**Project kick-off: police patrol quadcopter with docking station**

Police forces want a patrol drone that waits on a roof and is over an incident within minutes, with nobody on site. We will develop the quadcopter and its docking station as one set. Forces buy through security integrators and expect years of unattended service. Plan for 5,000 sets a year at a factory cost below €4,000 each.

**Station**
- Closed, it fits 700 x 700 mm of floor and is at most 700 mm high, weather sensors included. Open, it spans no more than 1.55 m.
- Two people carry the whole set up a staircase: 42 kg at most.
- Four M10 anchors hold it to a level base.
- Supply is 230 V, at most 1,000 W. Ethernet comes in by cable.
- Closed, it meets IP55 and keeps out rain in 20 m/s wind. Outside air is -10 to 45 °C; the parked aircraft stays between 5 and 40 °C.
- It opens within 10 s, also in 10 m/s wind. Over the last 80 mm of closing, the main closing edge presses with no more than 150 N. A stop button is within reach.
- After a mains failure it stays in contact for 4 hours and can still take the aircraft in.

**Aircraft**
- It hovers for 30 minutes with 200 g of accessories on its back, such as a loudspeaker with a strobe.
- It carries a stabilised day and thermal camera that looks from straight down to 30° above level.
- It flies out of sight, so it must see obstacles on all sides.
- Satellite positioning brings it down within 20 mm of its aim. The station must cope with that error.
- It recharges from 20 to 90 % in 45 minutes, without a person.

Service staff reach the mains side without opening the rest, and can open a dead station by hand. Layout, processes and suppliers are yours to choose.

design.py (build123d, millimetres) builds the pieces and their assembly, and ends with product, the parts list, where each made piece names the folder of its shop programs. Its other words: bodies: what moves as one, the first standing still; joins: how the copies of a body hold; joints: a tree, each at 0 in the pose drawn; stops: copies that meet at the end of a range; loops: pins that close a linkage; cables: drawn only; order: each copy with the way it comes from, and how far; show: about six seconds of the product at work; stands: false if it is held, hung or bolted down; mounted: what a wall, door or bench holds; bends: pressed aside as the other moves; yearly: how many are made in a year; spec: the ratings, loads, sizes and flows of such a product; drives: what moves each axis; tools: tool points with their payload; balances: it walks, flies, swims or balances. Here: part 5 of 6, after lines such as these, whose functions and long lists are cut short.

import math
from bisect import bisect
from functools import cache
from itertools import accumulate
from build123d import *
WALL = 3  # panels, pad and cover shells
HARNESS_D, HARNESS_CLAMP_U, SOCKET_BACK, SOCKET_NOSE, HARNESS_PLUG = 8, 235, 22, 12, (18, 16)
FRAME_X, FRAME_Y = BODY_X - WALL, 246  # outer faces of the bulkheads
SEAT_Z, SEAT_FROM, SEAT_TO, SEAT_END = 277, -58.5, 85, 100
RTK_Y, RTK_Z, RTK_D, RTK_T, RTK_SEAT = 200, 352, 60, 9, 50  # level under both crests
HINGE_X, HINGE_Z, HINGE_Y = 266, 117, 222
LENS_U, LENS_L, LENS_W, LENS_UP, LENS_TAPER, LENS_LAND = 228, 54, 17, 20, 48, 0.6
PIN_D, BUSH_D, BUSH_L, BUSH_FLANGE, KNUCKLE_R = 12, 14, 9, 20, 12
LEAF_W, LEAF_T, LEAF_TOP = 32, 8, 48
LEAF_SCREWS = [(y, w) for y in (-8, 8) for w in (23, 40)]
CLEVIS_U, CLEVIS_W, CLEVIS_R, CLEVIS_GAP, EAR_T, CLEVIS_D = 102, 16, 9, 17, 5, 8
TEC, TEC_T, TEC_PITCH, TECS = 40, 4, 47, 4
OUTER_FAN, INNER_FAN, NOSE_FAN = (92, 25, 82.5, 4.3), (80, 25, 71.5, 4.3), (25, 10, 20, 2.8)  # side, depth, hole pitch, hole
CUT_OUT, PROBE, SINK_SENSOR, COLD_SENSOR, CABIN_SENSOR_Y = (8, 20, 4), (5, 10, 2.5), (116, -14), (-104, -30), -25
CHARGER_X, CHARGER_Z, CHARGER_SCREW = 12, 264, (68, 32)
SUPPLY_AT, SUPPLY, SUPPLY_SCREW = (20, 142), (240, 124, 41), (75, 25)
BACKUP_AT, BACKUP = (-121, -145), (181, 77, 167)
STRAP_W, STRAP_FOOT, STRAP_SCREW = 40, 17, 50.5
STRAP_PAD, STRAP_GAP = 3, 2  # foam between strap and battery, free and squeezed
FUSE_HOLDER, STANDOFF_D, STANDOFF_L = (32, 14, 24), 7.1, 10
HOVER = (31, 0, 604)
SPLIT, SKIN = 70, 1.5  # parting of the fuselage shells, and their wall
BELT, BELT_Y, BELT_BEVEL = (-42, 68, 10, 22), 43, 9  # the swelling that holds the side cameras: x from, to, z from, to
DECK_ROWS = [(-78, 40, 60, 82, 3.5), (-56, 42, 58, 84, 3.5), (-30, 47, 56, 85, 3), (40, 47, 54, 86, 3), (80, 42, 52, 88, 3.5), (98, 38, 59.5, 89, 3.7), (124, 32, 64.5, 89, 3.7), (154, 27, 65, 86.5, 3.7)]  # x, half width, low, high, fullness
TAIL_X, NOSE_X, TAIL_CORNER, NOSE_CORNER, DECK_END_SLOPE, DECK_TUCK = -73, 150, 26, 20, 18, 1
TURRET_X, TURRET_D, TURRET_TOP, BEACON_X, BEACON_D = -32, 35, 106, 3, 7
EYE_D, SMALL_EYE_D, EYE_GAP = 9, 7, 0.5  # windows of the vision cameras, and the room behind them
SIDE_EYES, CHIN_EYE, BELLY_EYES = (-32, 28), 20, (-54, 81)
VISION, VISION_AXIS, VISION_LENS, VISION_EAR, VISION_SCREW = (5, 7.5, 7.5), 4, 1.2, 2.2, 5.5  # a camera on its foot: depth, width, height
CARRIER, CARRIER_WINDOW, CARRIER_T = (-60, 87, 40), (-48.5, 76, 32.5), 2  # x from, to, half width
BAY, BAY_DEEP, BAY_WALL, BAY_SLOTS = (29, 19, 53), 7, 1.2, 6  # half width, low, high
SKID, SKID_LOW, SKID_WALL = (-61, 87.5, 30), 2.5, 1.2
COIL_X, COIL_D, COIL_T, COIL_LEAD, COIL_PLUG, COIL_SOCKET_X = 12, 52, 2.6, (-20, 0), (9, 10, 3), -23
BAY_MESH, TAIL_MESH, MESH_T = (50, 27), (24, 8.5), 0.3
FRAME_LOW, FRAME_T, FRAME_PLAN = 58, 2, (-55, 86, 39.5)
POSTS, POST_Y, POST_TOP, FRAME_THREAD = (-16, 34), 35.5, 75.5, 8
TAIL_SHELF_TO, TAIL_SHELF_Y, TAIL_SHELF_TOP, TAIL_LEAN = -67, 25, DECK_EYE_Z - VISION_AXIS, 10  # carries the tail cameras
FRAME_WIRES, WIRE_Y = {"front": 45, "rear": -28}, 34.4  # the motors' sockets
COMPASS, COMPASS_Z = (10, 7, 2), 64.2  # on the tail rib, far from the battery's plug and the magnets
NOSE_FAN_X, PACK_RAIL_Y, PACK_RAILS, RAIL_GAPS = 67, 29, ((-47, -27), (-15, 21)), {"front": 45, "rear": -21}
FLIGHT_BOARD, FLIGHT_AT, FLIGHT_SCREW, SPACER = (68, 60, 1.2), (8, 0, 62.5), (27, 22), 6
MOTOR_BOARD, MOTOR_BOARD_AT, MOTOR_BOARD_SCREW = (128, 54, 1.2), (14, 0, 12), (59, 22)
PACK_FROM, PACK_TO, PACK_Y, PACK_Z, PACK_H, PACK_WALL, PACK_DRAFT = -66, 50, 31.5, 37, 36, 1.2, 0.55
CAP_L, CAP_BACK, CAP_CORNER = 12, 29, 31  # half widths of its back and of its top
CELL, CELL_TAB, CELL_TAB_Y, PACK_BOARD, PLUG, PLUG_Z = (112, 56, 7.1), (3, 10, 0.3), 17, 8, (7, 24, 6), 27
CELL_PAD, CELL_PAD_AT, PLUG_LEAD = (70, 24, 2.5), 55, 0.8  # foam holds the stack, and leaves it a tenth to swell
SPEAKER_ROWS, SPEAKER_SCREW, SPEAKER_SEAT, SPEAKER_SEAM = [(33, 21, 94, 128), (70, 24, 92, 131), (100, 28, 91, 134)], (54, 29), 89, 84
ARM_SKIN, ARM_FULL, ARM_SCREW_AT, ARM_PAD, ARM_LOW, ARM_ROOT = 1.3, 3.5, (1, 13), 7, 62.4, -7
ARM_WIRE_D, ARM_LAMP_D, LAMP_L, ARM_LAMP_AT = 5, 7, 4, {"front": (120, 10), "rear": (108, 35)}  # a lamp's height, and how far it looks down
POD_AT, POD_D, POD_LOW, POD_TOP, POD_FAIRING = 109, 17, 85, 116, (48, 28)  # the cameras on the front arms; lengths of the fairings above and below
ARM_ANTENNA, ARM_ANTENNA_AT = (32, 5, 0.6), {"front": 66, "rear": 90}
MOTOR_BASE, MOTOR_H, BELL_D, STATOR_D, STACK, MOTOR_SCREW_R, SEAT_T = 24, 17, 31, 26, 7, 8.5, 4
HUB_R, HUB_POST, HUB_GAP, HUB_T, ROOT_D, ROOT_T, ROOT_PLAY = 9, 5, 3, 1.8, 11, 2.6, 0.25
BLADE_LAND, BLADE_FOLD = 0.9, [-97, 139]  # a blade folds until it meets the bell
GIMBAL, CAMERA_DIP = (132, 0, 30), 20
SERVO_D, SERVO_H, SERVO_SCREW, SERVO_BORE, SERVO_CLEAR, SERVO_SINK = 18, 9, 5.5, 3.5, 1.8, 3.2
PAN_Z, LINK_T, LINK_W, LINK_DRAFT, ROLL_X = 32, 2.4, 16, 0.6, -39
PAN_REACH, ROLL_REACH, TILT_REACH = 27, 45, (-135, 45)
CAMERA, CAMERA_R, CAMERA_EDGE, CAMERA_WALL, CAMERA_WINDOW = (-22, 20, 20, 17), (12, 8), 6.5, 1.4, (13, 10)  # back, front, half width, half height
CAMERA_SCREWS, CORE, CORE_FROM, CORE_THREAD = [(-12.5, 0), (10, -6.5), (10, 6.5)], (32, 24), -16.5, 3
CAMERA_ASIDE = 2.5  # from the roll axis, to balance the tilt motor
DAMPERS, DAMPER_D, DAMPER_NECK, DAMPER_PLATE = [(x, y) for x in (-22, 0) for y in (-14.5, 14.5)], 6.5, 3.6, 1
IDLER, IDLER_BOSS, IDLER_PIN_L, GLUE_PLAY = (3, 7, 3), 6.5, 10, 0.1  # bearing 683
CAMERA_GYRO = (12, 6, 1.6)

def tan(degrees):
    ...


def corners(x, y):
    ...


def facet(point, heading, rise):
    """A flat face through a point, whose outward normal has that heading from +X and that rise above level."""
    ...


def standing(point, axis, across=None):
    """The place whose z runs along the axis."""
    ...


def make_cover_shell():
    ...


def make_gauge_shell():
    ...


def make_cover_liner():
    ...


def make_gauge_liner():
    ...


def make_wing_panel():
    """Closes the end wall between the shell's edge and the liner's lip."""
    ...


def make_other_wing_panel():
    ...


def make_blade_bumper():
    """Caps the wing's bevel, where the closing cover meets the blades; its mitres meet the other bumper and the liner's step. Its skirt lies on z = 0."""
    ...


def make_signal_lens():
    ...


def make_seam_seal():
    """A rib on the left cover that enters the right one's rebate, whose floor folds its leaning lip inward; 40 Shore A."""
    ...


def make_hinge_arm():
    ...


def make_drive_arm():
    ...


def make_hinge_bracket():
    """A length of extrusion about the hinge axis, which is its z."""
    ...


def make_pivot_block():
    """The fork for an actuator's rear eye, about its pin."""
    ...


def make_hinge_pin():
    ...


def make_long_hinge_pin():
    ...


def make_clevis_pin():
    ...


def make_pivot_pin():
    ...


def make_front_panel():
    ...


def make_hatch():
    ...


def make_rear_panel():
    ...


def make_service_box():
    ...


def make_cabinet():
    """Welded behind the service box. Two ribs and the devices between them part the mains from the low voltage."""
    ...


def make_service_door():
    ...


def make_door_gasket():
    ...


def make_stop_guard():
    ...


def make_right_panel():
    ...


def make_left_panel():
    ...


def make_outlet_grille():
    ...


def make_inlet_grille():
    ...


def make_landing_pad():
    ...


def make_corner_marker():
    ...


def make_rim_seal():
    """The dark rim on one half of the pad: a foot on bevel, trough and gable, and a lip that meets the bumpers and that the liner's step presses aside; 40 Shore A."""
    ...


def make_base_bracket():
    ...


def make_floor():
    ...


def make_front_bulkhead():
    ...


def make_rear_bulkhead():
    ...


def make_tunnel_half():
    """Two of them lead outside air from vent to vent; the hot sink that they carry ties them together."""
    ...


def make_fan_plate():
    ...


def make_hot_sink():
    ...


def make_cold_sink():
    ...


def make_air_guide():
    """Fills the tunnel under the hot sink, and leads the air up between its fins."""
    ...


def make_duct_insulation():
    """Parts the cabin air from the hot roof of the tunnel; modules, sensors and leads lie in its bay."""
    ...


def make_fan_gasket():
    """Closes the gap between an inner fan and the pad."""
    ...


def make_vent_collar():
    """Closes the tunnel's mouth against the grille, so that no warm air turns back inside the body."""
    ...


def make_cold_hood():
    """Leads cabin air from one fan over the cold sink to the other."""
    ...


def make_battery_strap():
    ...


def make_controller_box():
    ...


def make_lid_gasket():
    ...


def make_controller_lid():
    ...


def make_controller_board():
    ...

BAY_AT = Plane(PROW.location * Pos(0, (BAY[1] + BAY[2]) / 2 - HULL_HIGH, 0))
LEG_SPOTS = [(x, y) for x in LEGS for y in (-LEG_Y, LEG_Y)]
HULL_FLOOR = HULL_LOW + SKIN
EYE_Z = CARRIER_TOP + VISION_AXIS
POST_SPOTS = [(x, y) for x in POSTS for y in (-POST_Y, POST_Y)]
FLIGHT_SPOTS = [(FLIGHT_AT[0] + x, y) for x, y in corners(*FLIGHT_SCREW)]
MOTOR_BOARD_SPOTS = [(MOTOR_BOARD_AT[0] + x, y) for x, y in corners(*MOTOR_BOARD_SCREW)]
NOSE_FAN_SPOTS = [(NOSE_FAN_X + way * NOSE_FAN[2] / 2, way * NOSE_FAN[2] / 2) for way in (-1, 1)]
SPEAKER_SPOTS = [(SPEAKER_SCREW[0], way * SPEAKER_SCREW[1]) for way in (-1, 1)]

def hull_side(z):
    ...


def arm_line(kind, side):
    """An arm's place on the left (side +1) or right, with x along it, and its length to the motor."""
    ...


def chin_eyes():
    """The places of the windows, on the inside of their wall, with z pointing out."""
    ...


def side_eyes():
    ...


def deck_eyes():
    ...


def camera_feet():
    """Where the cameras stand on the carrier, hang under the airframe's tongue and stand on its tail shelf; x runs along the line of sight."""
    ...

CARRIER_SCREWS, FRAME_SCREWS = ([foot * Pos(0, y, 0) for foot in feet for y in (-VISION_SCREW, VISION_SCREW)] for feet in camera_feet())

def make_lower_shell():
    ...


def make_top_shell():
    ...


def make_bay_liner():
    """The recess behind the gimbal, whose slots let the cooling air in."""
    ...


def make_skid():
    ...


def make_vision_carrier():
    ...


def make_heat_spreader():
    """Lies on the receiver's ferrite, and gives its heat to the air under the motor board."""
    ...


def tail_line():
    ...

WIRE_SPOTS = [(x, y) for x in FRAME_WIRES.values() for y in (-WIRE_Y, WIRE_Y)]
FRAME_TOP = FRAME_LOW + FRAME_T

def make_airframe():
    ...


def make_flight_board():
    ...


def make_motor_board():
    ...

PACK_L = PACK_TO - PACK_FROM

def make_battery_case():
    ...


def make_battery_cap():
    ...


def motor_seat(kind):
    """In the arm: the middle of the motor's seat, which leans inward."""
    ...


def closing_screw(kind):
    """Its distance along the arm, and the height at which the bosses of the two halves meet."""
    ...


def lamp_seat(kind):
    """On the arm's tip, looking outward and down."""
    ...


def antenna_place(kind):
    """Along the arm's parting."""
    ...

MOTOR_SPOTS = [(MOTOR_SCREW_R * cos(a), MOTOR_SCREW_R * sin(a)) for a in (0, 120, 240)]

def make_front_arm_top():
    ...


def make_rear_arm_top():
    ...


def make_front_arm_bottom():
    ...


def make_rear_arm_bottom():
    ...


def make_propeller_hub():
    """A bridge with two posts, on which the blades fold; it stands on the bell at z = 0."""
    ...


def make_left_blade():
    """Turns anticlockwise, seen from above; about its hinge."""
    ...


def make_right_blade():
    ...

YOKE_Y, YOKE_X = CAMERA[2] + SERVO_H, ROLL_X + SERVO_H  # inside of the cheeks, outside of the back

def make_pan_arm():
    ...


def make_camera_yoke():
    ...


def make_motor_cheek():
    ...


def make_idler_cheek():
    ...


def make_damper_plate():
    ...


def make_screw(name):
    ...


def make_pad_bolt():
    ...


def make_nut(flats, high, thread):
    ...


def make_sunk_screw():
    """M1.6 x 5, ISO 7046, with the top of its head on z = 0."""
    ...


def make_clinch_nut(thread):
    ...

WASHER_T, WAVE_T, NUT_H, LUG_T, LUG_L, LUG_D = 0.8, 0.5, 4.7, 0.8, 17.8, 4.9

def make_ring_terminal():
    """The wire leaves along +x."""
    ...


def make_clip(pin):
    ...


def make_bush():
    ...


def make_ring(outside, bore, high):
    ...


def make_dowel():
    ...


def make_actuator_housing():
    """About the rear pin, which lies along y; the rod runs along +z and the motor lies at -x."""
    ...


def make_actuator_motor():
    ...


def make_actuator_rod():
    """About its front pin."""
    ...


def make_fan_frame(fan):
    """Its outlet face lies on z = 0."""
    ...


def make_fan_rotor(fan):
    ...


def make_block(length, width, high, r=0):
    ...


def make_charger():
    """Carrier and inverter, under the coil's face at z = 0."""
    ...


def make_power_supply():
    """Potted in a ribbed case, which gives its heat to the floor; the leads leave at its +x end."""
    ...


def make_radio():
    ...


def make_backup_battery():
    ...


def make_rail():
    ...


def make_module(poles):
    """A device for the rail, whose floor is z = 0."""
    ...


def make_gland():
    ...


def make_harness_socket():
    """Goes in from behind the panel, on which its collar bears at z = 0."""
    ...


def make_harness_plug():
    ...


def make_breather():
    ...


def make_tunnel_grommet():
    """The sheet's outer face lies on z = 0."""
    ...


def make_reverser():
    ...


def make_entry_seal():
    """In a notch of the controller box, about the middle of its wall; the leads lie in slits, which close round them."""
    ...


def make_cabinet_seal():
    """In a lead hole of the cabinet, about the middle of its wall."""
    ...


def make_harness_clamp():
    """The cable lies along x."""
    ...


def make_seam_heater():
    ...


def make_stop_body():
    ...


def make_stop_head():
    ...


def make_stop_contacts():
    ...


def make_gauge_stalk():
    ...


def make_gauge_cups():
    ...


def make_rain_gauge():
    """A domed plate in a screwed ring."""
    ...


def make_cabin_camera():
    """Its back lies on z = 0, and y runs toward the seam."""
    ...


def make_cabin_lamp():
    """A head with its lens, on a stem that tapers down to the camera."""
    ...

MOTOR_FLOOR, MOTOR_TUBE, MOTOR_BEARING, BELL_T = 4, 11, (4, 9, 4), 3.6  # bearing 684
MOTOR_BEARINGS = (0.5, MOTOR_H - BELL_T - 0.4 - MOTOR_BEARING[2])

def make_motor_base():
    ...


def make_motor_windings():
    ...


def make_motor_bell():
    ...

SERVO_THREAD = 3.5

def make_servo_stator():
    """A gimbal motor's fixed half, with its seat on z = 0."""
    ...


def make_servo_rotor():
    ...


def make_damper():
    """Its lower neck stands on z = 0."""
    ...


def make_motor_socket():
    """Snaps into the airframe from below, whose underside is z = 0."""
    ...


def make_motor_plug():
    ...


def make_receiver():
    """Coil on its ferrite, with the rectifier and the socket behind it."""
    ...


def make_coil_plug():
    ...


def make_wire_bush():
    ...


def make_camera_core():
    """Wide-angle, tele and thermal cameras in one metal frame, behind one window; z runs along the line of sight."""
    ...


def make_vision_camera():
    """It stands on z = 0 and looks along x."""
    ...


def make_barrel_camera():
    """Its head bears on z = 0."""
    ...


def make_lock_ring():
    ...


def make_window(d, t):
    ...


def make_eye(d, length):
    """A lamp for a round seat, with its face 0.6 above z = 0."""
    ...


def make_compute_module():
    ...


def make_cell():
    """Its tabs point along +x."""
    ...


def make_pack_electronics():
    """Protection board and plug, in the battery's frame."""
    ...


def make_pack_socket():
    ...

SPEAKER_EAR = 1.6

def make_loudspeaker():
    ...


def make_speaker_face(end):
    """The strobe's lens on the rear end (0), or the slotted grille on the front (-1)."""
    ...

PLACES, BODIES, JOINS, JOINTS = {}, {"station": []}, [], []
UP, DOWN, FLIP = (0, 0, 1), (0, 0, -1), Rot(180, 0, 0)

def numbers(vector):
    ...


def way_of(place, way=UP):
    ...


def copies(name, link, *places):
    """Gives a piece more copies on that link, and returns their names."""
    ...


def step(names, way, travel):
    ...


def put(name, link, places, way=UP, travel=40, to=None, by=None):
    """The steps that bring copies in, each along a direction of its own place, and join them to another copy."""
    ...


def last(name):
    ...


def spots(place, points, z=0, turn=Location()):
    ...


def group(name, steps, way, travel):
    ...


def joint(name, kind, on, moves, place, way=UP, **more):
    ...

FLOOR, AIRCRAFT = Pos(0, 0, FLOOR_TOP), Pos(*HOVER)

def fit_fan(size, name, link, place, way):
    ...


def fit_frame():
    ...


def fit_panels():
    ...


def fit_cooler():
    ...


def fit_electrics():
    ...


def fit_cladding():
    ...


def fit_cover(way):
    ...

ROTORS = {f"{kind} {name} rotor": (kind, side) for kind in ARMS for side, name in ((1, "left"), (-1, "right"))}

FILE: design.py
ANTICLOCKWISE = [name for name, (kind, side) in ROTORS.items() if (kind == "front") == (side > 0)]  # so that each motor's lean adds to its torque in yaw
PIVOT = AIRCRAFT * Pos(*GIMBAL)
CRADLE = PIVOT * Pos(0, -CAMERA_ASIDE, 0)
SIGHT = CRADLE * Rot(0, CAMERA_DIP, 0)
PACK = AIRCRAFT * standing((PACK_FROM, 0, PACK_Z), (1, 0, 0), (0, 1, 0))
COMPASS_PLACE = standing((tail_line()[0][0] - (COMPASS_Z - tail_line()[0][1]) * tan(TAIL_LEAN), 0, COMPASS_Z), facet((0, 0, 0), 0, TAIL_LEAN)[1], (0, 1, 0)) * Pos(0, 0, FRAME_T / 2)
TAIL_PLACE = standing((TAIL_X, 0, SPLIT), -facet((0, 0, 0), 180, DECK_END_SLOPE)[1], (0, 1, 0)) * Pos(0, TAIL_MESH[1] / 2 + 0.6, SKIN)
GYRO = SIGHT * standing((CORE_FROM, 0, 0), (-1, 0, 0), (0, 1, 0))
SERVO_SPOTS = [(-SERVO_SCREW, 0), (SERVO_SCREW, 0)]
SERVOS = {  # the link that carries it; the stator's place; the rotor's turn; range
    "pan": ("aircraft", PIVOT * standing((0, 0, PAN_Z + SERVO_H), DOWN, (0, 1, 0)), 90, [-PAN_REACH, PAN_REACH]),
    "roll": ("pan", PIVOT * standing((ROLL_X, 0, 0), (1, 0, 0), UP), 90, [-ROLL_REACH, ROLL_REACH]),
    "tilt": ("roll", CRADLE * standing((0, YOKE_Y, 0), (0, -1, 0), (1, 0, 0)), -CAMERA_DIP, [CAMERA_DIP + end for end in TILT_REACH]),
}
SERVO_STOPS = {"pan": ["Pan arm-1", "Lower shell-1"], "roll": ["Camera yoke-1", "Pan arm-1"], "tilt": ["Idler cheek-1", "Camera yoke-1"]}


def arm_place(rotor):
    return AIRCRAFT * arm_line(*ROTORS[rotor])[0].location


def bell_place(rotor):
    return arm_place(rotor) * motor_seat(ROTORS[rotor][0]) * Rot(0, 0, 90)


def fit_barrel(place, grip):
    return put("Barrel camera", "aircraft", place, UP, 20) + put("Lock ring", "aircraft", place * Pos(0, 0, -grip) * FLIP, UP, 30)


def fit_cameras(feet, screws):
    return put("Vision camera", "aircraft", [AIRCRAFT * foot for foot in feet], UP, 15) + put("Cap screw M1.6x4", "aircraft", [AIRCRAFT * screw * Pos(0, 0, VISION_EAR) for screw in screws], UP, 15)


def fit_arm(rotor):
    kind, at, bell = ROTORS[rotor][0], arm_place(rotor), bell_place(rotor)
    seat, top, bottom = at * motor_seat(kind), f"{kind.capitalize()} arm top", f"{kind.capitalize()} arm bottom"
    steps = put(top, "aircraft", at)
    motor = copies("Motor base", "aircraft", seat) + copies("Motor windings", "aircraft", seat) + copies("Motor bearing", "aircraft", *[seat * Pos(0, 0, z) for z in MOTOR_BEARINGS]) + copies("Motor bell", rotor, bell)
    steps += [step(motor, way_of(seat), 30)] + put("Cap screw M2x8", "aircraft", spots(seat, MOTOR_SPOTS, -SEAT_T, FLIP))
    joint(rotor, "hinge", "aircraft", rotor, bell, UP if rotor in ANTICLOCKWISE else DOWN)
    if kind == "front":
        steps += fit_barrel(at * Pos(POD_AT, 0, POD_TOP), ARM_SKIN)
    screw, level = closing_screw(kind)
    lower = put(bottom, "aircraft", at, to=last(top), by="glue") + put("Arm antenna", "aircraft", at * antenna_place(kind), UP, 20, last(bottom), "glue")
    steps += group(f"{rotor} arm bottom", lower, DOWN, 40) + put("Screw 2.2x6.5", "aircraft", at * Pos(screw, 0, level - 1.5) * FLIP)
    steps += put("Arm lamp", "aircraft", at * lamp_seat(kind), UP, 20, last(bottom), "glue")
    steps = group(f"{rotor} arm", steps, UP, 80) + put("Pan screw M2x20", "aircraft", spots(at, [(d, 0) for d in ARM_SCREW_AT], 2 * SPLIT - ARM_LOW))
    spot = (FRAME_WIRES[kind], ROTORS[rotor][1] * WIRE_Y)
    return steps + put("Motor plug", "aircraft", AIRCRAFT * Pos(*spot, FRAME_TOP), UP, 40, f"Motor socket-{WIRE_SPOTS.index(spot) + 1}", "press")


def fit_propeller(rotor):
    top, steps = bell_place(rotor) * Pos(0, 0, MOTOR_H), []
    for k in (1, 2):
        hinge = top * Rot(0, 0, 180 * (k - 1)) * Pos(HUB_R, 0, HUB_GAP / 2)
        steps += put("Left blade" if rotor in ANTICLOCKWISE else "Right blade", f"{rotor} blade {k}", hinge)
        joint(f"{rotor} blade {k}", "hinge", rotor, f"{rotor} blade {k}", hinge, range=BLADE_FOLD if rotor in ANTICLOCKWISE else [-BLADE_FOLD[1], -BLADE_FOLD[0]], holds_by="load")
    return steps + put("Propeller hub", rotor, top) + put("Cap screw M2x8", rotor, spots(top, [(-HUB_R, 0), (HUB_R, 0)], HUB_GAP + HUB_T))


def fit_servo(axis, way):
    link, seat, turn, reach = SERVOS[axis]
    joint(axis, "hinge", link, axis, seat, range=reach)
    return [step(copies("Gimbal stator", link, seat) + copies("Gimbal rotor", axis, seat * Rot(0, 0, turn)), way_of(seat, way), 30)]


def stator_screws(axis, length, grip):
    return put(f"Cap screw M1.6x{length}", SERVOS[axis][0], spots(SERVOS[axis][1], SERVO_SPOTS, -grip, FLIP))


def rotor_screws(axis, length, grip):
    return put(f"Cap screw M1.6x{length}", axis, spots(SERVOS[axis][1] * Rot(0, 0, SERVOS[axis][2]), SERVO_SPOTS, SERVO_H + grip))


def fit_gimbal():
    arm = put("Pan arm", "pan", PIVOT) + fit_servo("roll", UP) + stator_screws("roll", 5, LINK_T)
    steps = group("pan arm", arm, DOWN, 70)
    steps[-1]["turn"] = {"at": numbers(PIVOT.position), "axis": numbers(UP), "angle": PAN_REACH - 1}  # it rises past the bay's lip swung to one side
    steps += put("Countersunk screw M1.6x5", "pan", spots(PIVOT, SERVO_SPOTS, PAN_Z - LINK_T, FLIP))
    steps += put("Camera yoke", "roll", CRADLE, (1, 0, 0), 70) + rotor_screws("roll", 5, LINK_T)
    left, right = (SIGHT * standing((0, 0, 0), (0, way, 0), (1, 0, 0)) for way in (1, -1))
    camera = put("Motor cheek", "tilt", left) + fit_servo("tilt", DOWN) + rotor_screws("tilt", 4, CAMERA_WALL)
    camera += put("Camera module", "tilt", SIGHT * standing((0, 0, 0), (1, 0, 0), (0, 1, 0)), (-1, 0, 0), 40) + put("Pan screw M2x6", "tilt", spots(left, CAMERA_SCREWS, CAMERA[2]))
    camera += put("Camera gyro", "tilt", GYRO, (-1, 0, 0), 40, "Camera module-1", "glue")
    camera += put("Idler cheek", "tilt", right) + put("Pan screw M2x6", "tilt", spots(right, CAMERA_SCREWS, CAMERA[2]))
    steps += group("camera", camera, (1, 0, 0), 60) + stator_screws("tilt", 5, LINK_T)
    bearing = right * Pos(0, 0, YOKE_Y)
    idler = [step(copies("Idler outer ring", "roll", bearing) + copies("Idler inner ring", "tilt", bearing), way_of(bearing), 10)]
    idler += put("Idler pin", "tilt", bearing * Pos(0, 0, IDLER[2] - IDLER_PIN_L), UP, 20, "Idler inner ring-1", "press")
    JOINS.extend([["Idler outer ring-1", "Camera yoke-1", "glue"], ["Idler pin-1", "Idler cheek-1", "glue"]])
    return steps + group("idler", idler, way_of(bearing), 20)


def fit_aircraft():
    at, link = AIRCRAFT, "aircraft"
    joint("landing", "slide", "station", link, at, tuple((Vector(0, 0, SEAT_Z) - Vector(HOVER)).normalized()), range=[0, round((Vector(0, 0, SEAT_Z) - Vector(HOVER)).length, 2)], holds_by="load", comes_out=True)
    steps = put("Lower shell", link, at) + put("Side window", link, [at * place for place in side_eyes()], UP, 20, "Lower shell-1", "glue")
    steps += put("Small window", link, [at * place for place in chin_eyes()], UP, 20, "Lower shell-1", "glue")
    low, high = camera_feet()
    carrier = put("Vision carrier", link, at * Pos(0, 0, HULL_FLOOR)) + fit_cameras(low, CARRIER_SCREWS)
    for x in BELLY_EYES:
        carrier += fit_barrel(at * Pos(x, 0, HULL_FLOOR) * FLIP, CARRIER_T)
    steps += group("carrier", carrier, UP, 80)
    bay = put("Bay liner", link, at * BAY_AT.location, to="Lower shell-1", by="glue") + put("Bay mesh", link, at * BAY_AT.location * Pos(0, 0, -BAY_DEEP - BAY_WALL) * FLIP, UP, 20, "Bay liner-1", "glue")
    steps += group("bay", bay, way_of(at * BAY_AT.location), 80)
    steps += put("Motor board", link, at * Pos(*MOTOR_BOARD_AT), UP, 70) + put("Battery socket", link, at, UP, 70, "Motor board-1", "solder")
    steps += put("Screw 2.2x6.5", link, spots(at, MOTOR_BOARD_SPOTS, MOTOR_BOARD_AT[2] + MOTOR_BOARD[2]), UP, 70)
    fan, plate = at * Pos(NOSE_FAN_X, 0, FRAME_LOW) * FLIP, PIVOT * Pos(0, 0, PAN_Z + SERVO_H)
    frame = put("Airframe", link, at) + fit_fan("Nose", "nose fan", link, fan, DOWN) + put("Cap screw M2x12", link, spots(at, NOSE_FAN_SPOTS, FRAME_LOW - NOSE_FAN[1], FLIP), UP, 60)
    frame += put("Motor socket", link, spots(at, WIRE_SPOTS, FRAME_LOW), DOWN, 20, "Airframe-1", "snap") + put("Compass", link, at * COMPASS_PLACE, UP, 20, "Airframe-1", "glue")
    frame += fit_cameras(high, FRAME_SCREWS) + put("Gimbal damper", link, spots(plate, DAMPERS), DOWN, 20, "Airframe-1", "snap")
    JOINS.extend([f"Gimbal damper-{k + 1}", "Damper plate-1", "snap"] for k in range(len(DAMPERS)))
    frame += group("pan motor", put("Damper plate", link, plate) + put("Wire bush", link, plate, UP, 10, "Damper plate-1", "glue") + fit_servo("pan", UP) + stator_screws("pan", 4, DAMPER_PLATE), DOWN, 20)
    steps += group("airframe", frame, UP, 80)
    skid = put("Skid", link, at) + put("Receiver coil", link, at * Pos(COIL_X, 0, SKID_LOW + SKID_WALL), to="Skid-1", by="glue")
    skid += put("Coil plug", link, at * Pos(COIL_SOCKET_X, 0, SKID_LOW + SKID_WALL), (-1, 0, 0), 6, "Receiver coil-1", "press")
    skid += put("Heat spreader", link, at * Pos(0, 0, SKID_LOW + SKID_WALL + COIL_T), to="Receiver coil-1", by="glue")
    skid += put("Belly window", link, spots(at, [(x, 0) for x in BELLY_EYES], SKID_LOW), DOWN, 20, "Skid-1", "glue")
    steps += group("skid", skid, DOWN, 20) + put("Pan screw M2x12", link, spots(at, LEG_SPOTS, SKID_LOW, FLIP))
    for rotor in ROTORS:
        steps += fit_arm(rotor)
    board = FLIGHT_AT[2] + FLIGHT_BOARD[2]
    steps += put("Flight board", link, at * Pos(*FLIGHT_AT)) + put("Spacer", link, spots(at, FLIGHT_SPOTS, board))
    steps += put("Compute module", link, at * Pos(FLIGHT_AT[0], 0, board + SPACER)) + put("Cap screw M2x12", link, spots(at, FLIGHT_SPOTS, board + SPACER + FLIGHT_BOARD[2]))
    steps += fit_gimbal()  # its leads are threaded with bare contacts, and get their plug housings while the fuselage is open
    top = put("Top shell", link, at) + put("Tail mesh", link, at * TAIL_PLACE, UP, 10, "Top shell-1", "glue") + put("RTK antenna", link, at * Pos(TURRET_X, 0, TURRET_TOP - SKIN) * FLIP, UP, 40, "Top shell-1", "glue")
    top += put("Small window", link, [at * place for place in deck_eyes()], UP, 20, "Top shell-1", "glue") + put("Beacon", link, at * Pos(BEACON_X, 0, DECK_ROWS[3][3]), UP, 20, "Top shell-1", "glue")
    steps += group("top shell", top, UP, 90) + put("Pan screw M2x6", link, spots(at, POST_SPOTS, POST_TOP + SKIN))
    steps.append(step([name for part in ("Loudspeaker", "Strobe", "Loudspeaker grille") for name in copies(part, link, at)], UP, 70))
    steps += put("Screw 2.2x6.5", link, spots(at, SPEAKER_SPOTS, SPEAKER_SEAT + SPEAKER_EAR), UP, 70)
    for rotor in ROTORS:
        steps += fit_propeller(rotor)
    cells = put("Protection board", link, PACK) + put("Cell spacer", link, PACK * Pos(0, 0, PACK_L - PACK_BOARD) * FLIP, UP, 20, "Protection board-1", "glue")
    for k in range(4):
        cells += put("Cell", link, PACK * standing((0, (k - 2) * CELL[2], PACK_L - PACK_BOARD - CELL_TAB[0] - CELL[0] / 2), (0, 1, 0), UP), (-1, 0, 0), 110, "Protection board-1", "solder")
    for way, cell in ((-1, "Cell-1"), (1, "Cell-4")):
        cells += put("Cell pad", link, [PACK * standing((x, way * 2 * CELL[2], CELL_PAD_AT), (0, way, 0), UP) for x in (-CELL[1] / 4, CELL[1] / 4)], UP, 20, cell, "glue")
        cells += put("Cell pad", link, PACK * standing((way * CELL[1] / 2, 0, CELL_PAD_AT), (way, 0, 0), UP), UP, 20, "Cell-2", "glue")
    cap = put("Battery cap", link, PACK, to="Battery case-1", by="weld") + put("Cell cushion", link, PACK * Pos(0, 0, SKIN - CAP_L), to="Battery cap-1", by="glue")
    pack = put("Battery case", link, PACK) + group("cells", cells, (-1, 0, 0), 130) + group("cap", cap, (-1, 0, 0), 40)
    JOINS.extend([["Protection board-1", "Battery case-1", "glue"], ["Battery cap-1", "Lower shell-1", "snap"]])
    return group("aircraft", steps + group("battery", pack, (-1, 0, 0), 140), UP, 50)


ORDER = fit_frame() + fit_panels() + fit_cooler() + fit_electrics() + fit_cladding() + fit_cover(1) + fit_cover(-1) + fit_aircraft()

if __name__ == "__main__":
    assembly = Compound(children=[
        *[place * make_cover_shell() for place in PLACES["Cover shell"]],  # Cover shell
        *[place * make_gauge_shell() for place in PLACES["Gauge shell"]],  # Gauge shell
        *[place * make_cover_liner() for place in PLACES["Cover liner"]],  # Cover liner
        *[place * make_gauge_liner() for place in PLACES["Gauge liner"]],  # Gauge liner
        *[place * make_wing_panel() for place in PLACES["Wing panel"]],  # Wing panel
        *[place * make_other_wing_panel() for place in PLACES["Other wing panel"]],  # Other wing panel
        *[place * make_blade_bumper() for place in PLACES["Blade bumper"]],  # Blade bumper
        *[place * make_signal_lens() for place in PLACES["Signal lens"]],  # Signal lens
        *[place * make_seam_seal() for place in PLACES["Seam seal"]],  # Seam seal
        *[place * make_rim_seal() for place in PLACES["Rim seal"]],  # Rim seal
        *[place * make_hinge_arm() for place in PLACES["Hinge arm"]],  # Hinge arm
        *[place * make_drive_arm() for place in PLACES["Drive arm"]],  # Drive arm
        *[place * make_hinge_bracket() for place in PLACES["Hinge bracket"]],  # Hinge bracket
        *[place * make_pivot_block() for place in PLACES["Pivot block"]],  # Pivot block
        *[place * make_hinge_pin() for place in PLACES["Hinge pin"]],  # Hinge pin
        *[place * make_long_hinge_pin() for place in PLACES["Long hinge pin"]],  # Long hinge pin
        *[place * make_clevis_pin() for place in PLACES["Clevis pin"]],  # Clevis pin
        *[place * make_pivot_pin() for place in PLACES["Pivot pin"]],  # Pivot pin
        *[place * make_front_panel() for place in PLACES["Front panel"]],  # Front panel
        *[place * make_hatch() for place in PLACES["Hatch"]],  # Hatch
        *[place * make_rear_panel() for place in PLACES["Rear panel"]],  # Rear panel
        *[place * make_service_box() for place in PLACES["Service box"]],  # Service box
        *[place * make_cabinet() for place in PLACES["Cabinet"]],  # Cabinet
        *[place * make_service_door() for place in PLACES["Service door"]],  # Service door
        *[place * make_door_gasket() for place in PLACES["Door gasket"]],  # Door gasket
        *[place * make_stop_guard() for place in PLACES["Stop guard"]],  # Stop guard
        *[place * make_right_panel() for place in PLACES["Right panel"]],  # Right panel
        *[place * make_left_panel() for place in PLACES["Left panel"]],  # Left panel
        *[place * make_outlet_grille() for place in PLACES["Outlet grille"]],  # Outlet grille
        *[place * make_inlet_grille() for place in PLACES["Inlet grille"]],  # Inlet grille
        *[place * make_landing_pad() for place in PLACES["Landing pad"]],  # Landing pad
        *[place * make_corner_marker() for place in PLACES["Corner marker"]],  # Corner marker
        *[place * make_base_bracket() for place in PLACES["Base bracket"]],  # Base bracket
        *[place * make_floor() for place in PLACES["Floor"]],  # Floor

        *[place * make_front_bulkhead() for place in PLACES["Front bulkhead"]],  # Front bulkhead
        *[place * make_rear_bulkhead() for place in PLACES["Rear bulkhead"]],  # Rear bulkhead
        *[place * make_tunnel_half() for place in PLACES["Tunnel half"]],  # Tunnel half
        *[place * make_fan_plate() for place in PLACES["Fan plate"]],  # Fan plate
        *[place * make_hot_sink() for place in PLACES["Hot sink"]],  # Hot sink
        *[place * make_cold_sink() for place in PLACES["Cold sink"]],  # Cold sink
        *[place * make_air_guide() for place in PLACES["Air guide"]],  # Air guide
        *[place * make_vent_collar() for place in PLACES["Vent collar"]],  # Vent collar
        *[place * make_duct_insulation() for place in PLACES["Duct insulation"]],  # Duct insulation
        *[place * make_fan_gasket() for place in PLACES["Fan gasket"]],  # Fan gasket
        *[place * make_cold_hood() for place in PLACES["Cold air hood"]],  # Cold air hood
        *[place * make_battery_strap() for place in PLACES["Battery strap"]],  # Battery strap
        *[place * make_controller_box() for place in PLACES["Controller box"]],  # Controller box
        *[place * make_controller_lid() for place in PLACES["Controller lid"]],  # Controller lid
        *[place * make_lid_gasket() for place in PLACES["Lid gasket"]],  # Lid gasket
        *[place * make_controller_board() for place in PLACES["Controller board"]],  # Controller board
        *[place * make_lower_shell() for place in PLACES["Lower shell"]],  # Lower shell
        *[place * make_top_shell() for place in PLACES["Top shell"]],  # Top shell
        *[place * make_bay_liner() for place in PLACES["Bay liner"]],  # Bay liner
        *[place * make_skid() for place in PLACES["Skid"]],  # Skid
        *[place * make_airframe() for place in PLACES["Airframe"]],  # Airframe
        *[place * make_vision_carrier() for place in PLACES["Vision carrier"]],  # Vision carrier
        *[place * make_flight_board() for place in PLACES["Flight board"]],  # Flight board
        *[place * make_motor_board() for place in PLACES["Motor board"]],  # Motor board
        *[place * make_battery_case() for place in PLACES["Battery case"]],  # Battery case
        *[place * make_battery_cap() for place in PLACES["Battery cap"]],  # Battery cap
        *[place * make_front_arm_top() for place in PLACES["Front arm top"]],  # Front arm top
        *[place * make_front_arm_bottom() for place in PLACES["Front arm bottom"]],  # Front arm bottom
        *[place * make_rear_arm_top() for place in PLACES["Rear arm top"]],  # Rear arm top
        *[place * make_rear_arm_bottom() for place in PLACES["Rear arm bottom"]],  # Rear arm bottom
        *[place * make_propeller_hub() for place in PLACES["Propeller hub"]],  # Propeller hub
        *[place * make_left_blade() for place in PLACES["Left blade"]],  # Left blade
        *[place * make_right_blade() for place in PLACES["Right blade"]],  # Right blade
        *[place * make_damper_plate() for place in PLACES["Damper plate"]],  # Damper plate
        *[place * make_heat_spreader() for place in PLACES["Heat spreader"]],  # Heat spreader
        *[place * make_pan_arm() for place in PLACES["Pan arm"]],  # Pan arm
        *[place * make_camera_yoke() for place in PLACES["Camera yoke"]],  # Camera yoke
        *[place * make_motor_cheek() for place in PLACES["Motor cheek"]],  # Motor cheek
        *[place * make_idler_cheek() for place in PLACES["Idler cheek"]],  # Idler cheek
        *[place * make_actuator_housing() for place in PLACES["Actuator housing"]],  # Actuator housing
        *[place * make_actuator_motor() for place in PLACES["Actuator motor"]],  # Actuator motor
        *[place * make_actuator_rod() for place in PLACES["Actuator rod"]],  # Actuator rod
        *[place * make_bush() for place in PLACES["Hinge bush"]],  # Hinge bush
        *[place * make_fan_frame(OUTER_FAN) for place in PLACES["Outer fan frame"]],  # Outer fan frame
        *[place * make_fan_rotor(OUTER_FAN) for place in PLACES["Outer fan rotor"]],  # Outer fan rotor
        *[place * make_fan_frame(INNER_FAN) for place in PLACES["Inner fan frame"]],  # Inner fan frame
        *[place * make_fan_rotor(INNER_FAN) for place in PLACES["Inner fan rotor"]],  # Inner fan rotor
        *[place * make_fan_frame(NOSE_FAN) for place in PLACES["Nose fan frame"]],  # Nose fan frame
        *[place * make_fan_rotor(NOSE_FAN) for place in PLACES["Nose fan rotor"]],  # Nose fan rotor
        *[place * make_block(TEC, TEC, TEC_T) for place in PLACES["Cooling module"]],  # Cooling module
        *[place * make_block(*CUT_OUT, 1) for place in PLACES["Thermal cut-out"]],  # Thermal cut-out
        *[place * make_block(*PROBE) for place in PLACES["Thermistor"]],  # Thermistor
        *[place * make_block(24, 12, 8, 2) for place in PLACES["Cabin sensor"]],  # Cabin sensor
        *[place * make_reverser() for place in PLACES["Reversing relay"]],  # Reversing relay
        *[place * make_charger() for place in PLACES["Charger"]],  # Charger
        *[place * make_ring(84, 24, SEAT_Z - WALL - CHARGER_Z - 0.5) for place in PLACES["Charger coil"]],  # Charger coil
        *[place * make_power_supply() for place in PLACES["Power supply"]],  # Power supply
        *[place * make_radio() for place in PLACES["Radio module"]],  # Radio module
        *[place * make_backup_battery() for place in PLACES["Backup battery"]],  # Backup battery
        *[place * make_block(STRAP_W, BACKUP[1] - 12, STRAP_PAD) for place in PLACES["Battery pad"]],  # Battery pad
        *[place * make_block(*FUSE_HOLDER, 3) for place in PLACES["Fuse holder"]],  # Fuse holder
        *[place * make_ring_terminal() for place in PLACES["Ring terminal"]],  # Ring terminal
        *[place * make_tunnel_grommet() for place in PLACES["Tunnel grommet"]],  # Tunnel grommet
        *[place * make_entry_seal() for place in PLACES["Entry seal"]],  # Entry seal
        *[place * make_cabinet_seal() for place in PLACES["Cabinet seal"]],  # Cabinet seal
        *[place * make_harness_clamp() for place in PLACES["Harness clamp"]],  # Harness clamp
        *[place * make_seam_heater() for place in PLACES["Seam heater"]],  # Seam heater
        *[place * make_rail() for place in PLACES["Mounting rail"]],  # Mounting rail
        *[place * make_module(1) for place in PLACES["Terminal block"]],  # Terminal block
        *[place * make_module(1) for place in PLACES["Network arrester"]],  # Network arrester
        *[place * make_module(1) for place in PLACES["Relay"]],  # Relay
        *[place * make_module(2) for place in PLACES["Mains arrester"]],  # Mains arrester
        *[place * make_module(2) for place in PLACES["Circuit breaker"]],  # Circuit breaker
        *[place * make_gland() for place in PLACES["Cable gland"]],  # Cable gland
        *[place * make_harness_socket() for place in PLACES["Harness socket"]],  # Harness socket
        *[place * make_harness_plug() for place in PLACES["Harness plug"]],  # Harness plug
        *[place * make_breather() for place in PLACES["Breather"]],  # Breather
        *[place * make_nut(26, 6, 20) for place in PLACES["Locknut M20"]],  # Locknut M20
        *[place * make_stop_body() for place in PLACES["Stop button"]],  # Stop button
        *[place * make_stop_head() for place in PLACES["Stop button head"]],  # Stop button head
        *[place * make_ring(29, 22, 6) for place in PLACES["Stop button nut"]],  # Stop button nut
        *[place * make_stop_contacts() for place in PLACES["Stop button contacts"]],  # Stop button contacts
        *[place * make_gauge_stalk() for place in PLACES["Wind gauge"]],  # Wind gauge
        *[place * make_gauge_cups() for place in PLACES["Wind cups"]],  # Wind cups
        *[place * make_rain_gauge() for place in PLACES["Rain gauge"]],  # Rain gauge
        *[place * make_cabin_camera() for place in PLACES["Cabin camera"]],  # Cabin camera
        *[place * make_cabin_lamp() for place in PLACES["Cabin lamp"]],  # Cabin lamp
        *[place * make_block(LENS_L, LENS_W - 2, 2, 2) for place in PLACES["Signal lamp"]],  # Signal lamp
        *[place * make_block(14, 70, 1.5) for place in PLACES["Link antenna"]],  # Link antenna
        *[place * make_ring(RTK_D, 4, RTK_T) for place in PLACES["Station RTK antenna"]],  # Station RTK antenna
        *[place * make_motor_base() for place in PLACES["Motor base"]],  # Motor base
        *[place * make_motor_windings() for place in PLACES["Motor windings"]],  # Motor windings
        *[place * make_ring(MOTOR_BEARING[1], MOTOR_BEARING[0], MOTOR_BEARING[2]) for place in PLACES["Motor bearing"]],  # Motor bearing
        *[place * make_motor_bell() for place in PLACES["Motor bell"]],  # Motor bell
        *[place * make_servo_stator() for place in PLACES["Gimbal stator"]],  # Gimbal stator
        *[place * make_servo_rotor() for place in PLACES["Gimbal rotor"]],  # Gimbal rotor
        *[place * make_damper() for place in PLACES["Gimbal damper"]],  # Gimbal damper
        *[place * make_motor_socket() for place in PLACES["Motor socket"]],  # Motor socket
        *[place * make_motor_plug() for place in PLACES["Motor plug"]],  # Motor plug
        *[place * make_wire_bush() for place in PLACES["Wire bush"]],  # Wire bush
        *[place * make_camera_core() for place in PLACES["Camera module"]],  # Camera module
        *[place * make_block(*CAMERA_GYRO) for place in PLACES["Camera gyro"]],  # Camera gyro
        *[place * make_vision_camera() for place in PLACES["Vision camera"]],  # Vision camera
        *[place * make_barrel_camera() for place in PLACES["Barrel camera"]],  # Barrel camera
        *[place * make_lock_ring() for place in PLACES["Lock ring"]],  # Lock ring
        *[place * make_window(EYE_D, BELT_Y - hull_side(EYE_Z) + SKIN) for place in PLACES["Side window"]],  # Side window
        *[place * make_window(SMALL_EYE_D, SKIN) for place in PLACES["Small window"]],  # Small window
        *[place * make_window(EYE_D, SKID_WALL) for place in PLACES["Belly window"]],  # Belly window
        *[place * make_eye(ARM_LAMP_D, LAMP_L) for place in PLACES["Arm lamp"]],  # Arm lamp
        *[place * make_eye(BEACON_D, LAMP_L) for place in PLACES["Beacon"]],  # Beacon
        *[place * make_ring(26, 4, 20) for place in PLACES["RTK antenna"]],  # RTK antenna
        *[place * make_block(*COMPASS) for place in PLACES["Compass"]],  # Compass
        *[place * make_block(*ARM_ANTENNA) for place in PLACES["Arm antenna"]],  # Arm antenna
        *[place * make_block(*BAY_MESH, MESH_T, 2) for place in PLACES["Bay mesh"]],  # Bay mesh
        *[place * make_block(*TAIL_MESH, MESH_T) for place in PLACES["Tail mesh"]],  # Tail mesh
        *[place * make_compute_module() for place in PLACES["Compute module"]],  # Compute module
        *[place * make_ring(4, 2.2, SPACER) for place in PLACES["Spacer"]],  # Spacer
        *[place * make_receiver() for place in PLACES["Receiver coil"]],  # Receiver coil
        *[place * make_coil_plug() for place in PLACES["Coil plug"]],  # Coil plug
        *[place * make_block(20, 4 * CELL[2] - 2, CELL_TAB[0]) for place in PLACES["Cell spacer"]],  # Cell spacer
        *[place * make_block(40, 22, 5) for place in PLACES["Cell cushion"]],  # Cell cushion
        *[place * make_block(*CELL_PAD) for place in PLACES["Cell pad"]],  # Cell pad
        *[place * make_cell() for place in PLACES["Cell"]],  # Cell
        *[place * make_pack_electronics() for place in PLACES["Protection board"]],  # Protection board
        *[place * make_pack_socket() for place in PLACES["Battery socket"]],  # Battery socket
        *[place * make_loudspeaker() for place in PLACES["Loudspeaker"]],  # Loudspeaker
        *[place * make_speaker_face(0) for place in PLACES["Strobe"]],  # Strobe
        *[place * make_speaker_face(-1) for place in PLACES["Loudspeaker grille"]],  # Loudspeaker grille
        *[place * make_ring(IDLER[1], 4.4, IDLER[2]) for place in PLACES["Idler outer ring"]],  # Idler outer ring
        *[place * make_ring(4.3, IDLER[0], IDLER[2]) for place in PLACES["Idler inner ring"]],  # Idler inner ring
        *[place * make_dowel() for place in PLACES["Idler pin"]],  # Idler pin
        *[place * make_pad_bolt() for place in PLACES["Pad bolt"]],  # Pad bolt
        *[place * make_clinch_nut(4) for place in PLACES["Clinch nut M4"]],  # Clinch nut M4
        *[place * make_clinch_nut(5) for place in PLACES["Clinch nut M5"]],  # Clinch nut M5
        *[place * make_ring(STANDOFF_D, 4, STANDOFF_L) for place in PLACES["Battery stop"]],  # Battery stop
        *[place * make_ring(9, 4.3, WASHER_T) for place in PLACES["Nylon washer"]],  # Nylon washer
        *[place * make_ring(9, 4.3, WAVE_T) for place in PLACES["Wave washer"]],  # Wave washer
        *[place * make_sunk_screw() for place in PLACES["Countersunk screw M1.6x5"]],  # Countersunk screw M1.6x5
        *[place * make_clip(PIN_D) for place in PLACES["Clip 9"]],  # Clip 9
        *[place * make_clip(CLEVIS_D) for place in PLACES["Clip 6"]],  # Clip 6
        *[place * make_screw("ISO7380 M5x20") for place in PLACES["Earth stud"]],  # Earth stud
        *[place * make_nut(8, NUT_H, 5) for place in PLACES["Earth nut"]],  # Earth nut
        *[place * make_screw("ISO7380 M4x6") for place in PLACES["Button screw M4x6"]],  # Button screw M4x6
        *[place * make_screw("ISO7380 M4x8") for place in PLACES["Button screw M4x8"]],  # Button screw M4x8
        *[place * make_screw("ISO7380 M5x10") for place in PLACES["Button screw M5x10"]],  # Button screw M5x10
        *[place * make_screw("ISO7380 M5x12") for place in PLACES["Button screw M5x12"]],  # Button screw M5x12
        *[place * make_screw("ISO7380 M5x6") for place in PLACES["Button screw M5x6"]],  # Button screw M5x6
        *[place * make_screw("ISO4762 M1.6x4") for place in PLACES["Cap screw M1.6x4"]],  # Cap screw M1.6x4
        *[place * make_screw("ISO4762 M1.6x5") for place in PLACES["Cap screw M1.6x5"]],  # Cap screw M1.6x5
        *[place * make_screw("ISO4762 M2x12") for place in PLACES["Cap screw M2x12"]],  # Cap screw M2x12
        *[place * make_screw("ISO4762 M2x8") for place in PLACES["Cap screw M2x8"]],  # Cap screw M2x8
        *[place * make_screw("ISO4762 M4x16") for place in PLACES["Cap screw M4x16"]],  # Cap screw M4x16
        *[place * make_screw("ISO4762 M6x16") for place in PLACES["Cap screw M6x16"]],  # Cap screw M6x16
        *[place * make_screw("ISO7045 M2x12") for place in PLACES["Pan screw M2x12"]],  # Pan screw M2x12
        *[place * make_screw("ISO7045 M2x20") for place in PLACES["Pan screw M2x20"]],  # Pan screw M2x20
        *[place * make_screw("ISO7045 M2x6") for place in PLACES["Pan screw M2x6"]],  # Pan screw M2x6
        *[place * make_screw("TAPPING 2.2x6.5") for place in PLACES["Screw 2.2x6.5"]],  # Screw 2.2x6.5
        *[place * make_screw("TAPPING 3.5x13") for place in PLACES["Screw 3.5x13"]],  # Screw 3.5x13
        *[place * make_screw("TAPPING 3.5x9.5") for place in PLACES["Screw 3.5x9.5"]],  # Screw 3.5x9.5
        *[place * make_screw("TAPPING 4.2x13") for place in PLACES["Screw 4.2x13"]],  # Screw 4.2x13
        *[place * make_screw("TAPPING 4.2x16") for place in PLACES["Screw 4.2x16"]],  # Screw 4.2x16
        *[place * make_screw("TAPPING 4.2x9.5") for place in PLACES["Screw 4.2x9.5"]],  # Screw 4.2x9.5
        *[place * make_screw("TAPPING 5.5x9.5") for place in PLACES["Screw 5.5x9.5"]],  # Screw 5.5x9.5
    ])

# ---------------------------------------------------------------- the product

SHELL_GREY, LINER_GREY, AIRCRAFT_GREY, CAMERA_GREY = "#c9c6c0 plastic", "#4a4e50 plastic", "#7d8082 plastic", "#3c3e40 plastic"
FLOOR_METAL, FRAME_METAL, SHEET_METAL = "aluminium 5052-H32", "structural steel S355", "galvanised steel DX51D"
ACTUATOR = "electric linear actuator 24 V 2.5 A, 600 N, holds 2000 N at rest, 20 mm/s, stroke 145, self-locking, IP66, with Hall sensor, end switches and right-angle hand drive"
STOP = "emergency stop button 22 mm, 40 mm head, twist release, 2 NC, with sealed contact blocks"
MOTOR = "brushless outrunner motor 2607, 560 KV, 15 V 12 A, with two bearings 684"
SERVO = "hollow-shaft gimbal motor 18 x 9 with bearings and angle sensor, 8 V 0.6 A"
SPEAKER = "aircraft loudspeaker with strobe 15 V 15 W"
PITCHES = {1.6: 0.35, 2: 0.4, 4: 0.7, 5: 0.8, 7: 0.5, 20: 1.5, 22: 1.5}
FOLDED = {"front": (30, -64), "rear": (58, -36)}  # where the blades of the left rotors lie under the closed covers


def made(material, finish, **more):
    return {"material": material, "finish": finish, **more}


def unit(name, material, finish, grams, **more):
    return {"bought": name, "material": material, "finish": finish, "grams": grams, **more}


def tapped(d, start, end, male=False):
    return {"male": male, "d": d, "pitch": PITCHES[d], "from": list(start), "to": list(end)}


PIECES = {
    "Cover shell": made("ASA", SHELL_GREY),
    "Gauge shell": made("ASA", SHELL_GREY),
    "Cover liner": made("ASA", LINER_GREY),
    "Gauge liner": made("ASA", LINER_GREY),
    "Wing panel": made("ASA", LINER_GREY),
    "Other wing panel": made("ASA", LINER_GREY),
    "Blade bumper": made("ASA", "#dcdcd8 plastic"),
    "Signal lens": made("PC", "#c8694e plastic"),
    "Seam seal": made("rubber EPDM", "#404446 rubber"),
    "Rim seal": made("rubber EPDM", "#404446 rubber"),
    "Hinge arm": made("aluminium A380", "black paint"),
    "Drive arm": made("aluminium A380", "black paint"),
    "Hinge bracket": made("aluminium 6061-T6", "black anodised", threads=[tapped(5, (FRAME_X - HINGE_X, w, z), (FRAME_X - HINGE_X + LEAF_T, w, z)) for z, w in LEAF_SCREWS]),
    "Pivot block": made("aluminium 6061-T6", "aluminium"),
    "Hinge pin": made("stainless steel 303", "stainless steel"),
    "Long hinge pin": made("stainless steel 303", "stainless steel"),
    "Clevis pin": made("stainless steel 303", "stainless steel"),
    "Pivot pin": made("stainless steel 303", "stainless steel"),
    "Front panel": made("ASA", SHELL_GREY),
    "Hatch": made("ASA", SHELL_GREY),
    "Rear panel": made("ASA", SHELL_GREY),
    "Service box": made("PC-ABS V0", SHELL_GREY),
    "Cabinet": made("PC-ABS V0", SHELL_GREY),
    "Service door": made("PC-ABS V0", SHELL_GREY),
    "Door gasket": made("foam", "black rubber"),
    "Stop guard": made("ASA", "#f2b21c plastic"),
    "Right panel": made("ASA", SHELL_GREY),
    "Left panel": made("ASA", SHELL_GREY),
    "Outlet grille": made("ASA", LINER_GREY),
    "Inlet grille": made("ASA", LINER_GREY),
    "Landing pad": made("ASA", "#6f7477 plastic"),
    "Corner marker": made("PC", "white plastic"),
    "Base bracket": made("aluminium A380", "black paint"),
    "Floor": made(FLOOR_METAL, "aluminium"),
    "Front bulkhead": made(FRAME_METAL, "zinc steel"),
    "Rear bulkhead": made(FRAME_METAL, "zinc steel"),
    "Tunnel half": made(SHEET_METAL, "zinc steel"),
    "Fan plate": made(SHEET_METAL, "zinc steel"),
    "Hot sink": made("aluminium 6063-T6", "aluminium"),
    "Cold sink": made("aluminium 6063-T6", "aluminium"),
    "Air guide": made("foam", "black rubber"),
    "Vent collar": made("foam", "black rubber"),
    "Duct insulation": made("foam", "black rubber"),
    "Fan gasket": made("foam", "black rubber"),
    "Cold air hood": made("PP", "black plastic"),
    "Battery strap": made(SHEET_METAL, "zinc steel"),
    "Controller box": made("aluminium A380", "aluminium"),
    "Controller lid": made(SHEET_METAL, "zinc steel"),
    "Lid gasket": made("foam", "black rubber"),
    "Controller board": made("FR4", "green"),
    "Lower shell": made("PC-ABS", AIRCRAFT_GREY),
    "Top shell": made("PC-ABS", AIRCRAFT_GREY),
    "Bay liner": made("PC-ABS", CAMERA_GREY),
    "Skid": made("PC-ABS", AIRCRAFT_GREY),
    "Airframe": made("aluminium A380", "aluminium"),
    "Vision carrier": made("aluminium 5052-H32", "aluminium"),
    "Flight board": made("FR4", "green"),
    "Motor board": made("FR4", "green"),
    "Battery case": made("PC-ABS V0", CAMERA_GREY),
    "Battery cap": made("PC-ABS V0", "#4c4f51 plastic"),
    "Front arm top": made("PA6-GF30", AIRCRAFT_GREY),
    "Front arm bottom": made("PA6-GF30", AIRCRAFT_GREY),
    "Rear arm top": made("PA6-GF30", AIRCRAFT_GREY),
    "Rear arm bottom": made("PA6-GF30", AIRCRAFT_GREY),
    "Propeller hub": made("PA6-GF30", CAMERA_GREY),
    "Left blade": made("PA6-GF30", "#55585a plastic"),
    "Right blade": made("PA6-GF30", "#55585a plastic"),
    "Damper plate": made("aluminium 5052-H32", "aluminium"),
    "Heat spreader": made("aluminium 5052-H32", "aluminium"),
    "Pan arm": made("PPS-GF40", CAMERA_GREY),
    "Camera yoke": made("PPS-GF40", CAMERA_GREY),
    "Motor cheek": made("aluminium A380", "#3c3e40 paint"),
    "Idler cheek": made("aluminium A380", "#3c3e40 paint"),
    "Actuator housing": unit(ACTUATOR, "aluminium", "black paint", 450),
    "Actuator motor": unit(ACTUATOR, "steel", "zinc steel", 260),
    "Actuator rod": unit(ACTUATOR, "stainless steel", "chrome", 260),
    "Hinge bush": unit("flanged plain bush 12 x 14 x 9, flange 20, plastic", "pa6", "dark grey plastic", 0.8),
    "Outer fan frame": unit("axial fan 92 x 92 x 25, 24 V, 87 m3/h, IP68, with tacho", "pbt", "black plastic", 50),
    "Outer fan rotor": unit("axial fan 92 x 92 x 25, 24 V, 87 m3/h, IP68, with tacho", "pbt", "dark grey plastic", 34),
    "Inner fan frame": unit("axial fan 80 x 80 x 25, 24 V, 64 m3/h, IP68, with tacho", "pbt", "black plastic", 44),
    "Inner fan rotor": unit("axial fan 80 x 80 x 25, 24 V, 64 m3/h, IP68, with tacho", "pbt", "dark grey plastic", 30),
    "Nose fan frame": unit("micro fan 25 mm, 5 V 0.6 W", "pbt", "black plastic", 4.6),
    "Nose fan rotor": unit("micro fan 25 mm, 5 V 0.6 W", "pbt", "dark grey plastic", 3.2),
    "Cooling module": unit("thermoelectric module TEC1-12706, 40 x 40 x 4, 14 V 5 A, edge-sealed, with thermal paste on both faces", "ceramic", "white", 24),
    "Thermal cut-out": unit("sealed bimetal thermal cut-out 90 C, 16 A, normally closed, with leads", "pbt", "white plastic", 2.5),
    "Thermistor": unit("potted surface thermistor NTC 10 k, with leads", "epoxy", "black plastic", 0.5),
    "Cabin sensor": unit("temperature and humidity probe 3.3 V, I2C, with filter cap, IP67", "pc", "white plastic", 4),
    "Reversing relay": unit("sealed reversing relay, coil 12 V, 2 changeover contacts 30 A 32 V, with leads", "pa6", "black plastic", 45),
    "Charger": unit("inductive charging transmitter 28 V 150 W, potted, with a sealed plug in its lead", "aluminium", "black anodised", 380),
    "Charger coil": unit("inductive charging transmitter 28 V 150 W, potted, with a sealed plug in its lead", "copper", "copper", 210),
    "Power supply": unit("potted power supply IP67, 100-240 V to 28 V 1000 W with fuse and leads, 240 x 124 x 41", "aluminium", "aluminium", 2400, threads=[tapped(4, (x, y, 0), (x, y, 6)) for x, y in corners(*SUPPLY_SCREW)]),
    "Radio module": unit("video link and RTK base module 12 V 15 W, in a sealed case IP65", "aluminium", "black anodised", 260),
    "Backup battery": unit("sealed lead-acid battery 12 V 18 Ah, 181 x 77 x 167, with 6.3 mm tabs", "abs", "black plastic", 5800),
    "Battery pad": unit("self-adhesive foam tape 40 x 3", "foam", "black rubber", 1.5),
    "Fuse holder": unit("self-adhesive blade fuse holder with cap and 10 A fuse", "pa6", "black plastic", 14),
    "Ring terminal": unit("uninsulated tubular cable lug M5, 2.5 mm2", "copper, tinned", "tin", 0.85),
    "Tunnel grommet": unit("slit rubber grommet for a 14 mm hole, bore 4, 1.5 mm panel", "rubber", "black rubber", 1),
    "Entry seal": unit("slit cable entry seal, closed-cell foam, 24 x 21 x 8", "foam", "black rubber", 0.5),
    "Cabinet seal": unit("slit cable entry seal, closed-cell foam, 28 x 8", "foam", "black rubber", 0.6),
    "Harness clamp": unit("self-adhesive cable clamp 8 mm, base 19 x 19", "pa6", "black plastic", 0.9),
    "Seam heater": unit("self-regulating heating cable 28 V 14 W, 6 x 2.5", "tpe", "black rubber", 20),
    "Mounting rail": unit("top-hat rail EN 60715, 35 x 7.5 x 136", "steel", "zinc steel", 45),
    "Terminal block": unit("rail terminal block L, N, PE, 2.5 mm2", "pa6", "#4f9a4a plastic", 45),
    "Network arrester": unit("Ethernet surge arrester for the rail", "pa6", "light grey plastic", 110),
    "Relay": unit("rail relay, coil 12 V, 2 NO 16 A", "pa6", "light grey plastic", 95),
    "Mains arrester": unit("surge arrester type 2, 275 V 20 kA, 1P + N", "pa6", "light grey plastic", 230),
    "Circuit breaker": unit("residual current circuit breaker 2P, 230 V C10, 30 mA", "pa6", "white plastic", 210),
    "Cable gland": unit("cable gland M20 x 1.5, cable 7 to 13 mm, nylon, IP68", "pa6", "black plastic", 13, threads=[tapped(20, (0, 0, 0), (0, 0, -9), True)]),
    "Harness socket": unit("keyed panel socket M20 for rear mounting, 7 poles and 3 coaxial, IP67, with leads", "pa6", "black plastic", 22, threads=[tapped(20, (0, 0, 0), (0, 0, SOCKET_NOSE), True)]),
    "Harness plug": unit("keyed push-pull cable plug, 7 poles and 3 coaxial, IP67", "pa6", "black plastic", 12),
    "Breather": unit("breather plug with membrane for a 10 mm hole, IP67", "pa6", "black plastic", 0.7),
    "Locknut M20": unit("locknut M20 x 1.5, nylon", "pa6", "black plastic", 2, threads=[tapped(20, (0, 0, 0), (0, 0, 6))]),
    "Stop button": unit(STOP, "pa6", "black plastic", 14, threads=[tapped(22, (0, 0, -0.5), (0, 0, -13), True)]),
    "Stop button head": unit(STOP, "pa6", "red plastic", 14),
    "Stop button nut": unit("fixing ring M22 x 1.5", "pa6", "grey plastic", 4, threads=[tapped(22, (0, 0, 0), (0, 0, 6))]),
    "Stop button contacts": unit(STOP, "pa6", "grey plastic", 28),
    "Wind gauge": unit("cup anemometer 12 V, RS-485", "asa", SHELL_GREY, 190, threads=[tapped(20, (0, 0, 0), (0, 0, -11), True)]),
    "Wind cups": unit("cup anemometer 12 V, RS-485", "asa", SHELL_GREY, 30),
    "Rain gauge": unit("piezo rain gauge 12 V, RS-485, 140 mm plate", "asa", SHELL_GREY, 210, threads=[tapped(20, (0, 0, 0), (0, 0, -11), True)]),
    "Cabin camera": unit("wide-angle camera 12 V 1 W in a sealed case, screwed from behind", "abs", "black plastic", 45),
    "Cabin lamp": unit("LED fill lamp white 12 V 2 W, sealed, screwed from behind", "pc", "#54585a plastic", 18),
    "Signal lamp": unit("LED module red and white 12 V 0.5 W", "fr4", "white plastic", 4),
    "Link antenna": unit("printed antenna 2.4 and 5.8 GHz", "fr4", "black plastic", 4),
    "Station RTK antenna": unit("GNSS patch antenna L1 + L2, 60 mm", "ceramic", "white", 85),
    "Motor base": unit(MOTOR, "aluminium", "#3c3e40 paint", 5, threads=[tapped(2, (x, y, 0), (x, y, MOTOR_FLOOR)) for x, y in MOTOR_SPOTS]),
    "Motor windings": unit(MOTOR, "copper", "copper", 21),
    "Motor bearing": unit(MOTOR, "steel", "steel", 1),
    "Motor bell": unit(MOTOR, "aluminium", "#3c3e40 paint", 19, threads=[tapped(2, (x, 0, MOTOR_H), (x, 0, MOTOR_H - BELL_T)) for x in (-HUB_R, HUB_R)]),
    "Gimbal stator": unit(SERVO, "aluminium", "#3c3e40 paint", 7, threads=[tapped(1.6, (x, 0, 0), (x, 0, SERVO_THREAD)) for x, _ in SERVO_SPOTS]),
    "Gimbal rotor": unit(SERVO, "aluminium", "#3c3e40 paint", 6, threads=[tapped(1.6, (x, 0, SERVO_H), (x, 0, SERVO_H - SERVO_THREAD)) for x, _ in SERVO_SPOTS]),
    "Gimbal damper": unit("gimbal damping ball 6.5 mm", "silicone", "black rubber", 0.3),
    "Motor socket": unit("keyed snap-in panel socket, 3 poles 15 A, with leads", "pa6", "#e2c62a plastic", 1.5),
    "Motor plug": unit("keyed cable plug, 3 poles 15 A", "pa6", "#e2c62a plastic", 1),
    "Wire bush": unit("flanged nylon wire bush 3 x 3.5", "pa6", "white plastic", 0.02),
    "Camera module": unit("wide-angle, tele and thermal camera module 5 V 3 W", "aluminium", "#15171c plastic", 75, threads=[tapped(2, (way * CORE[0] / 2, y, z), (way * (CORE[0] / 2 - CORE_THREAD), y, z)) for z, y in CAMERA_SCREWS for way in (-1, 1)]),
    "Camera gyro": unit("six-axis inertial sensor module 3.3 V, SPI", "fr4", "green", 0.3),
    "Vision camera": unit("wide-angle camera module with two-hole foot, 5 V 0.2 W", "aluminium", "#15171c plastic", 0.9),
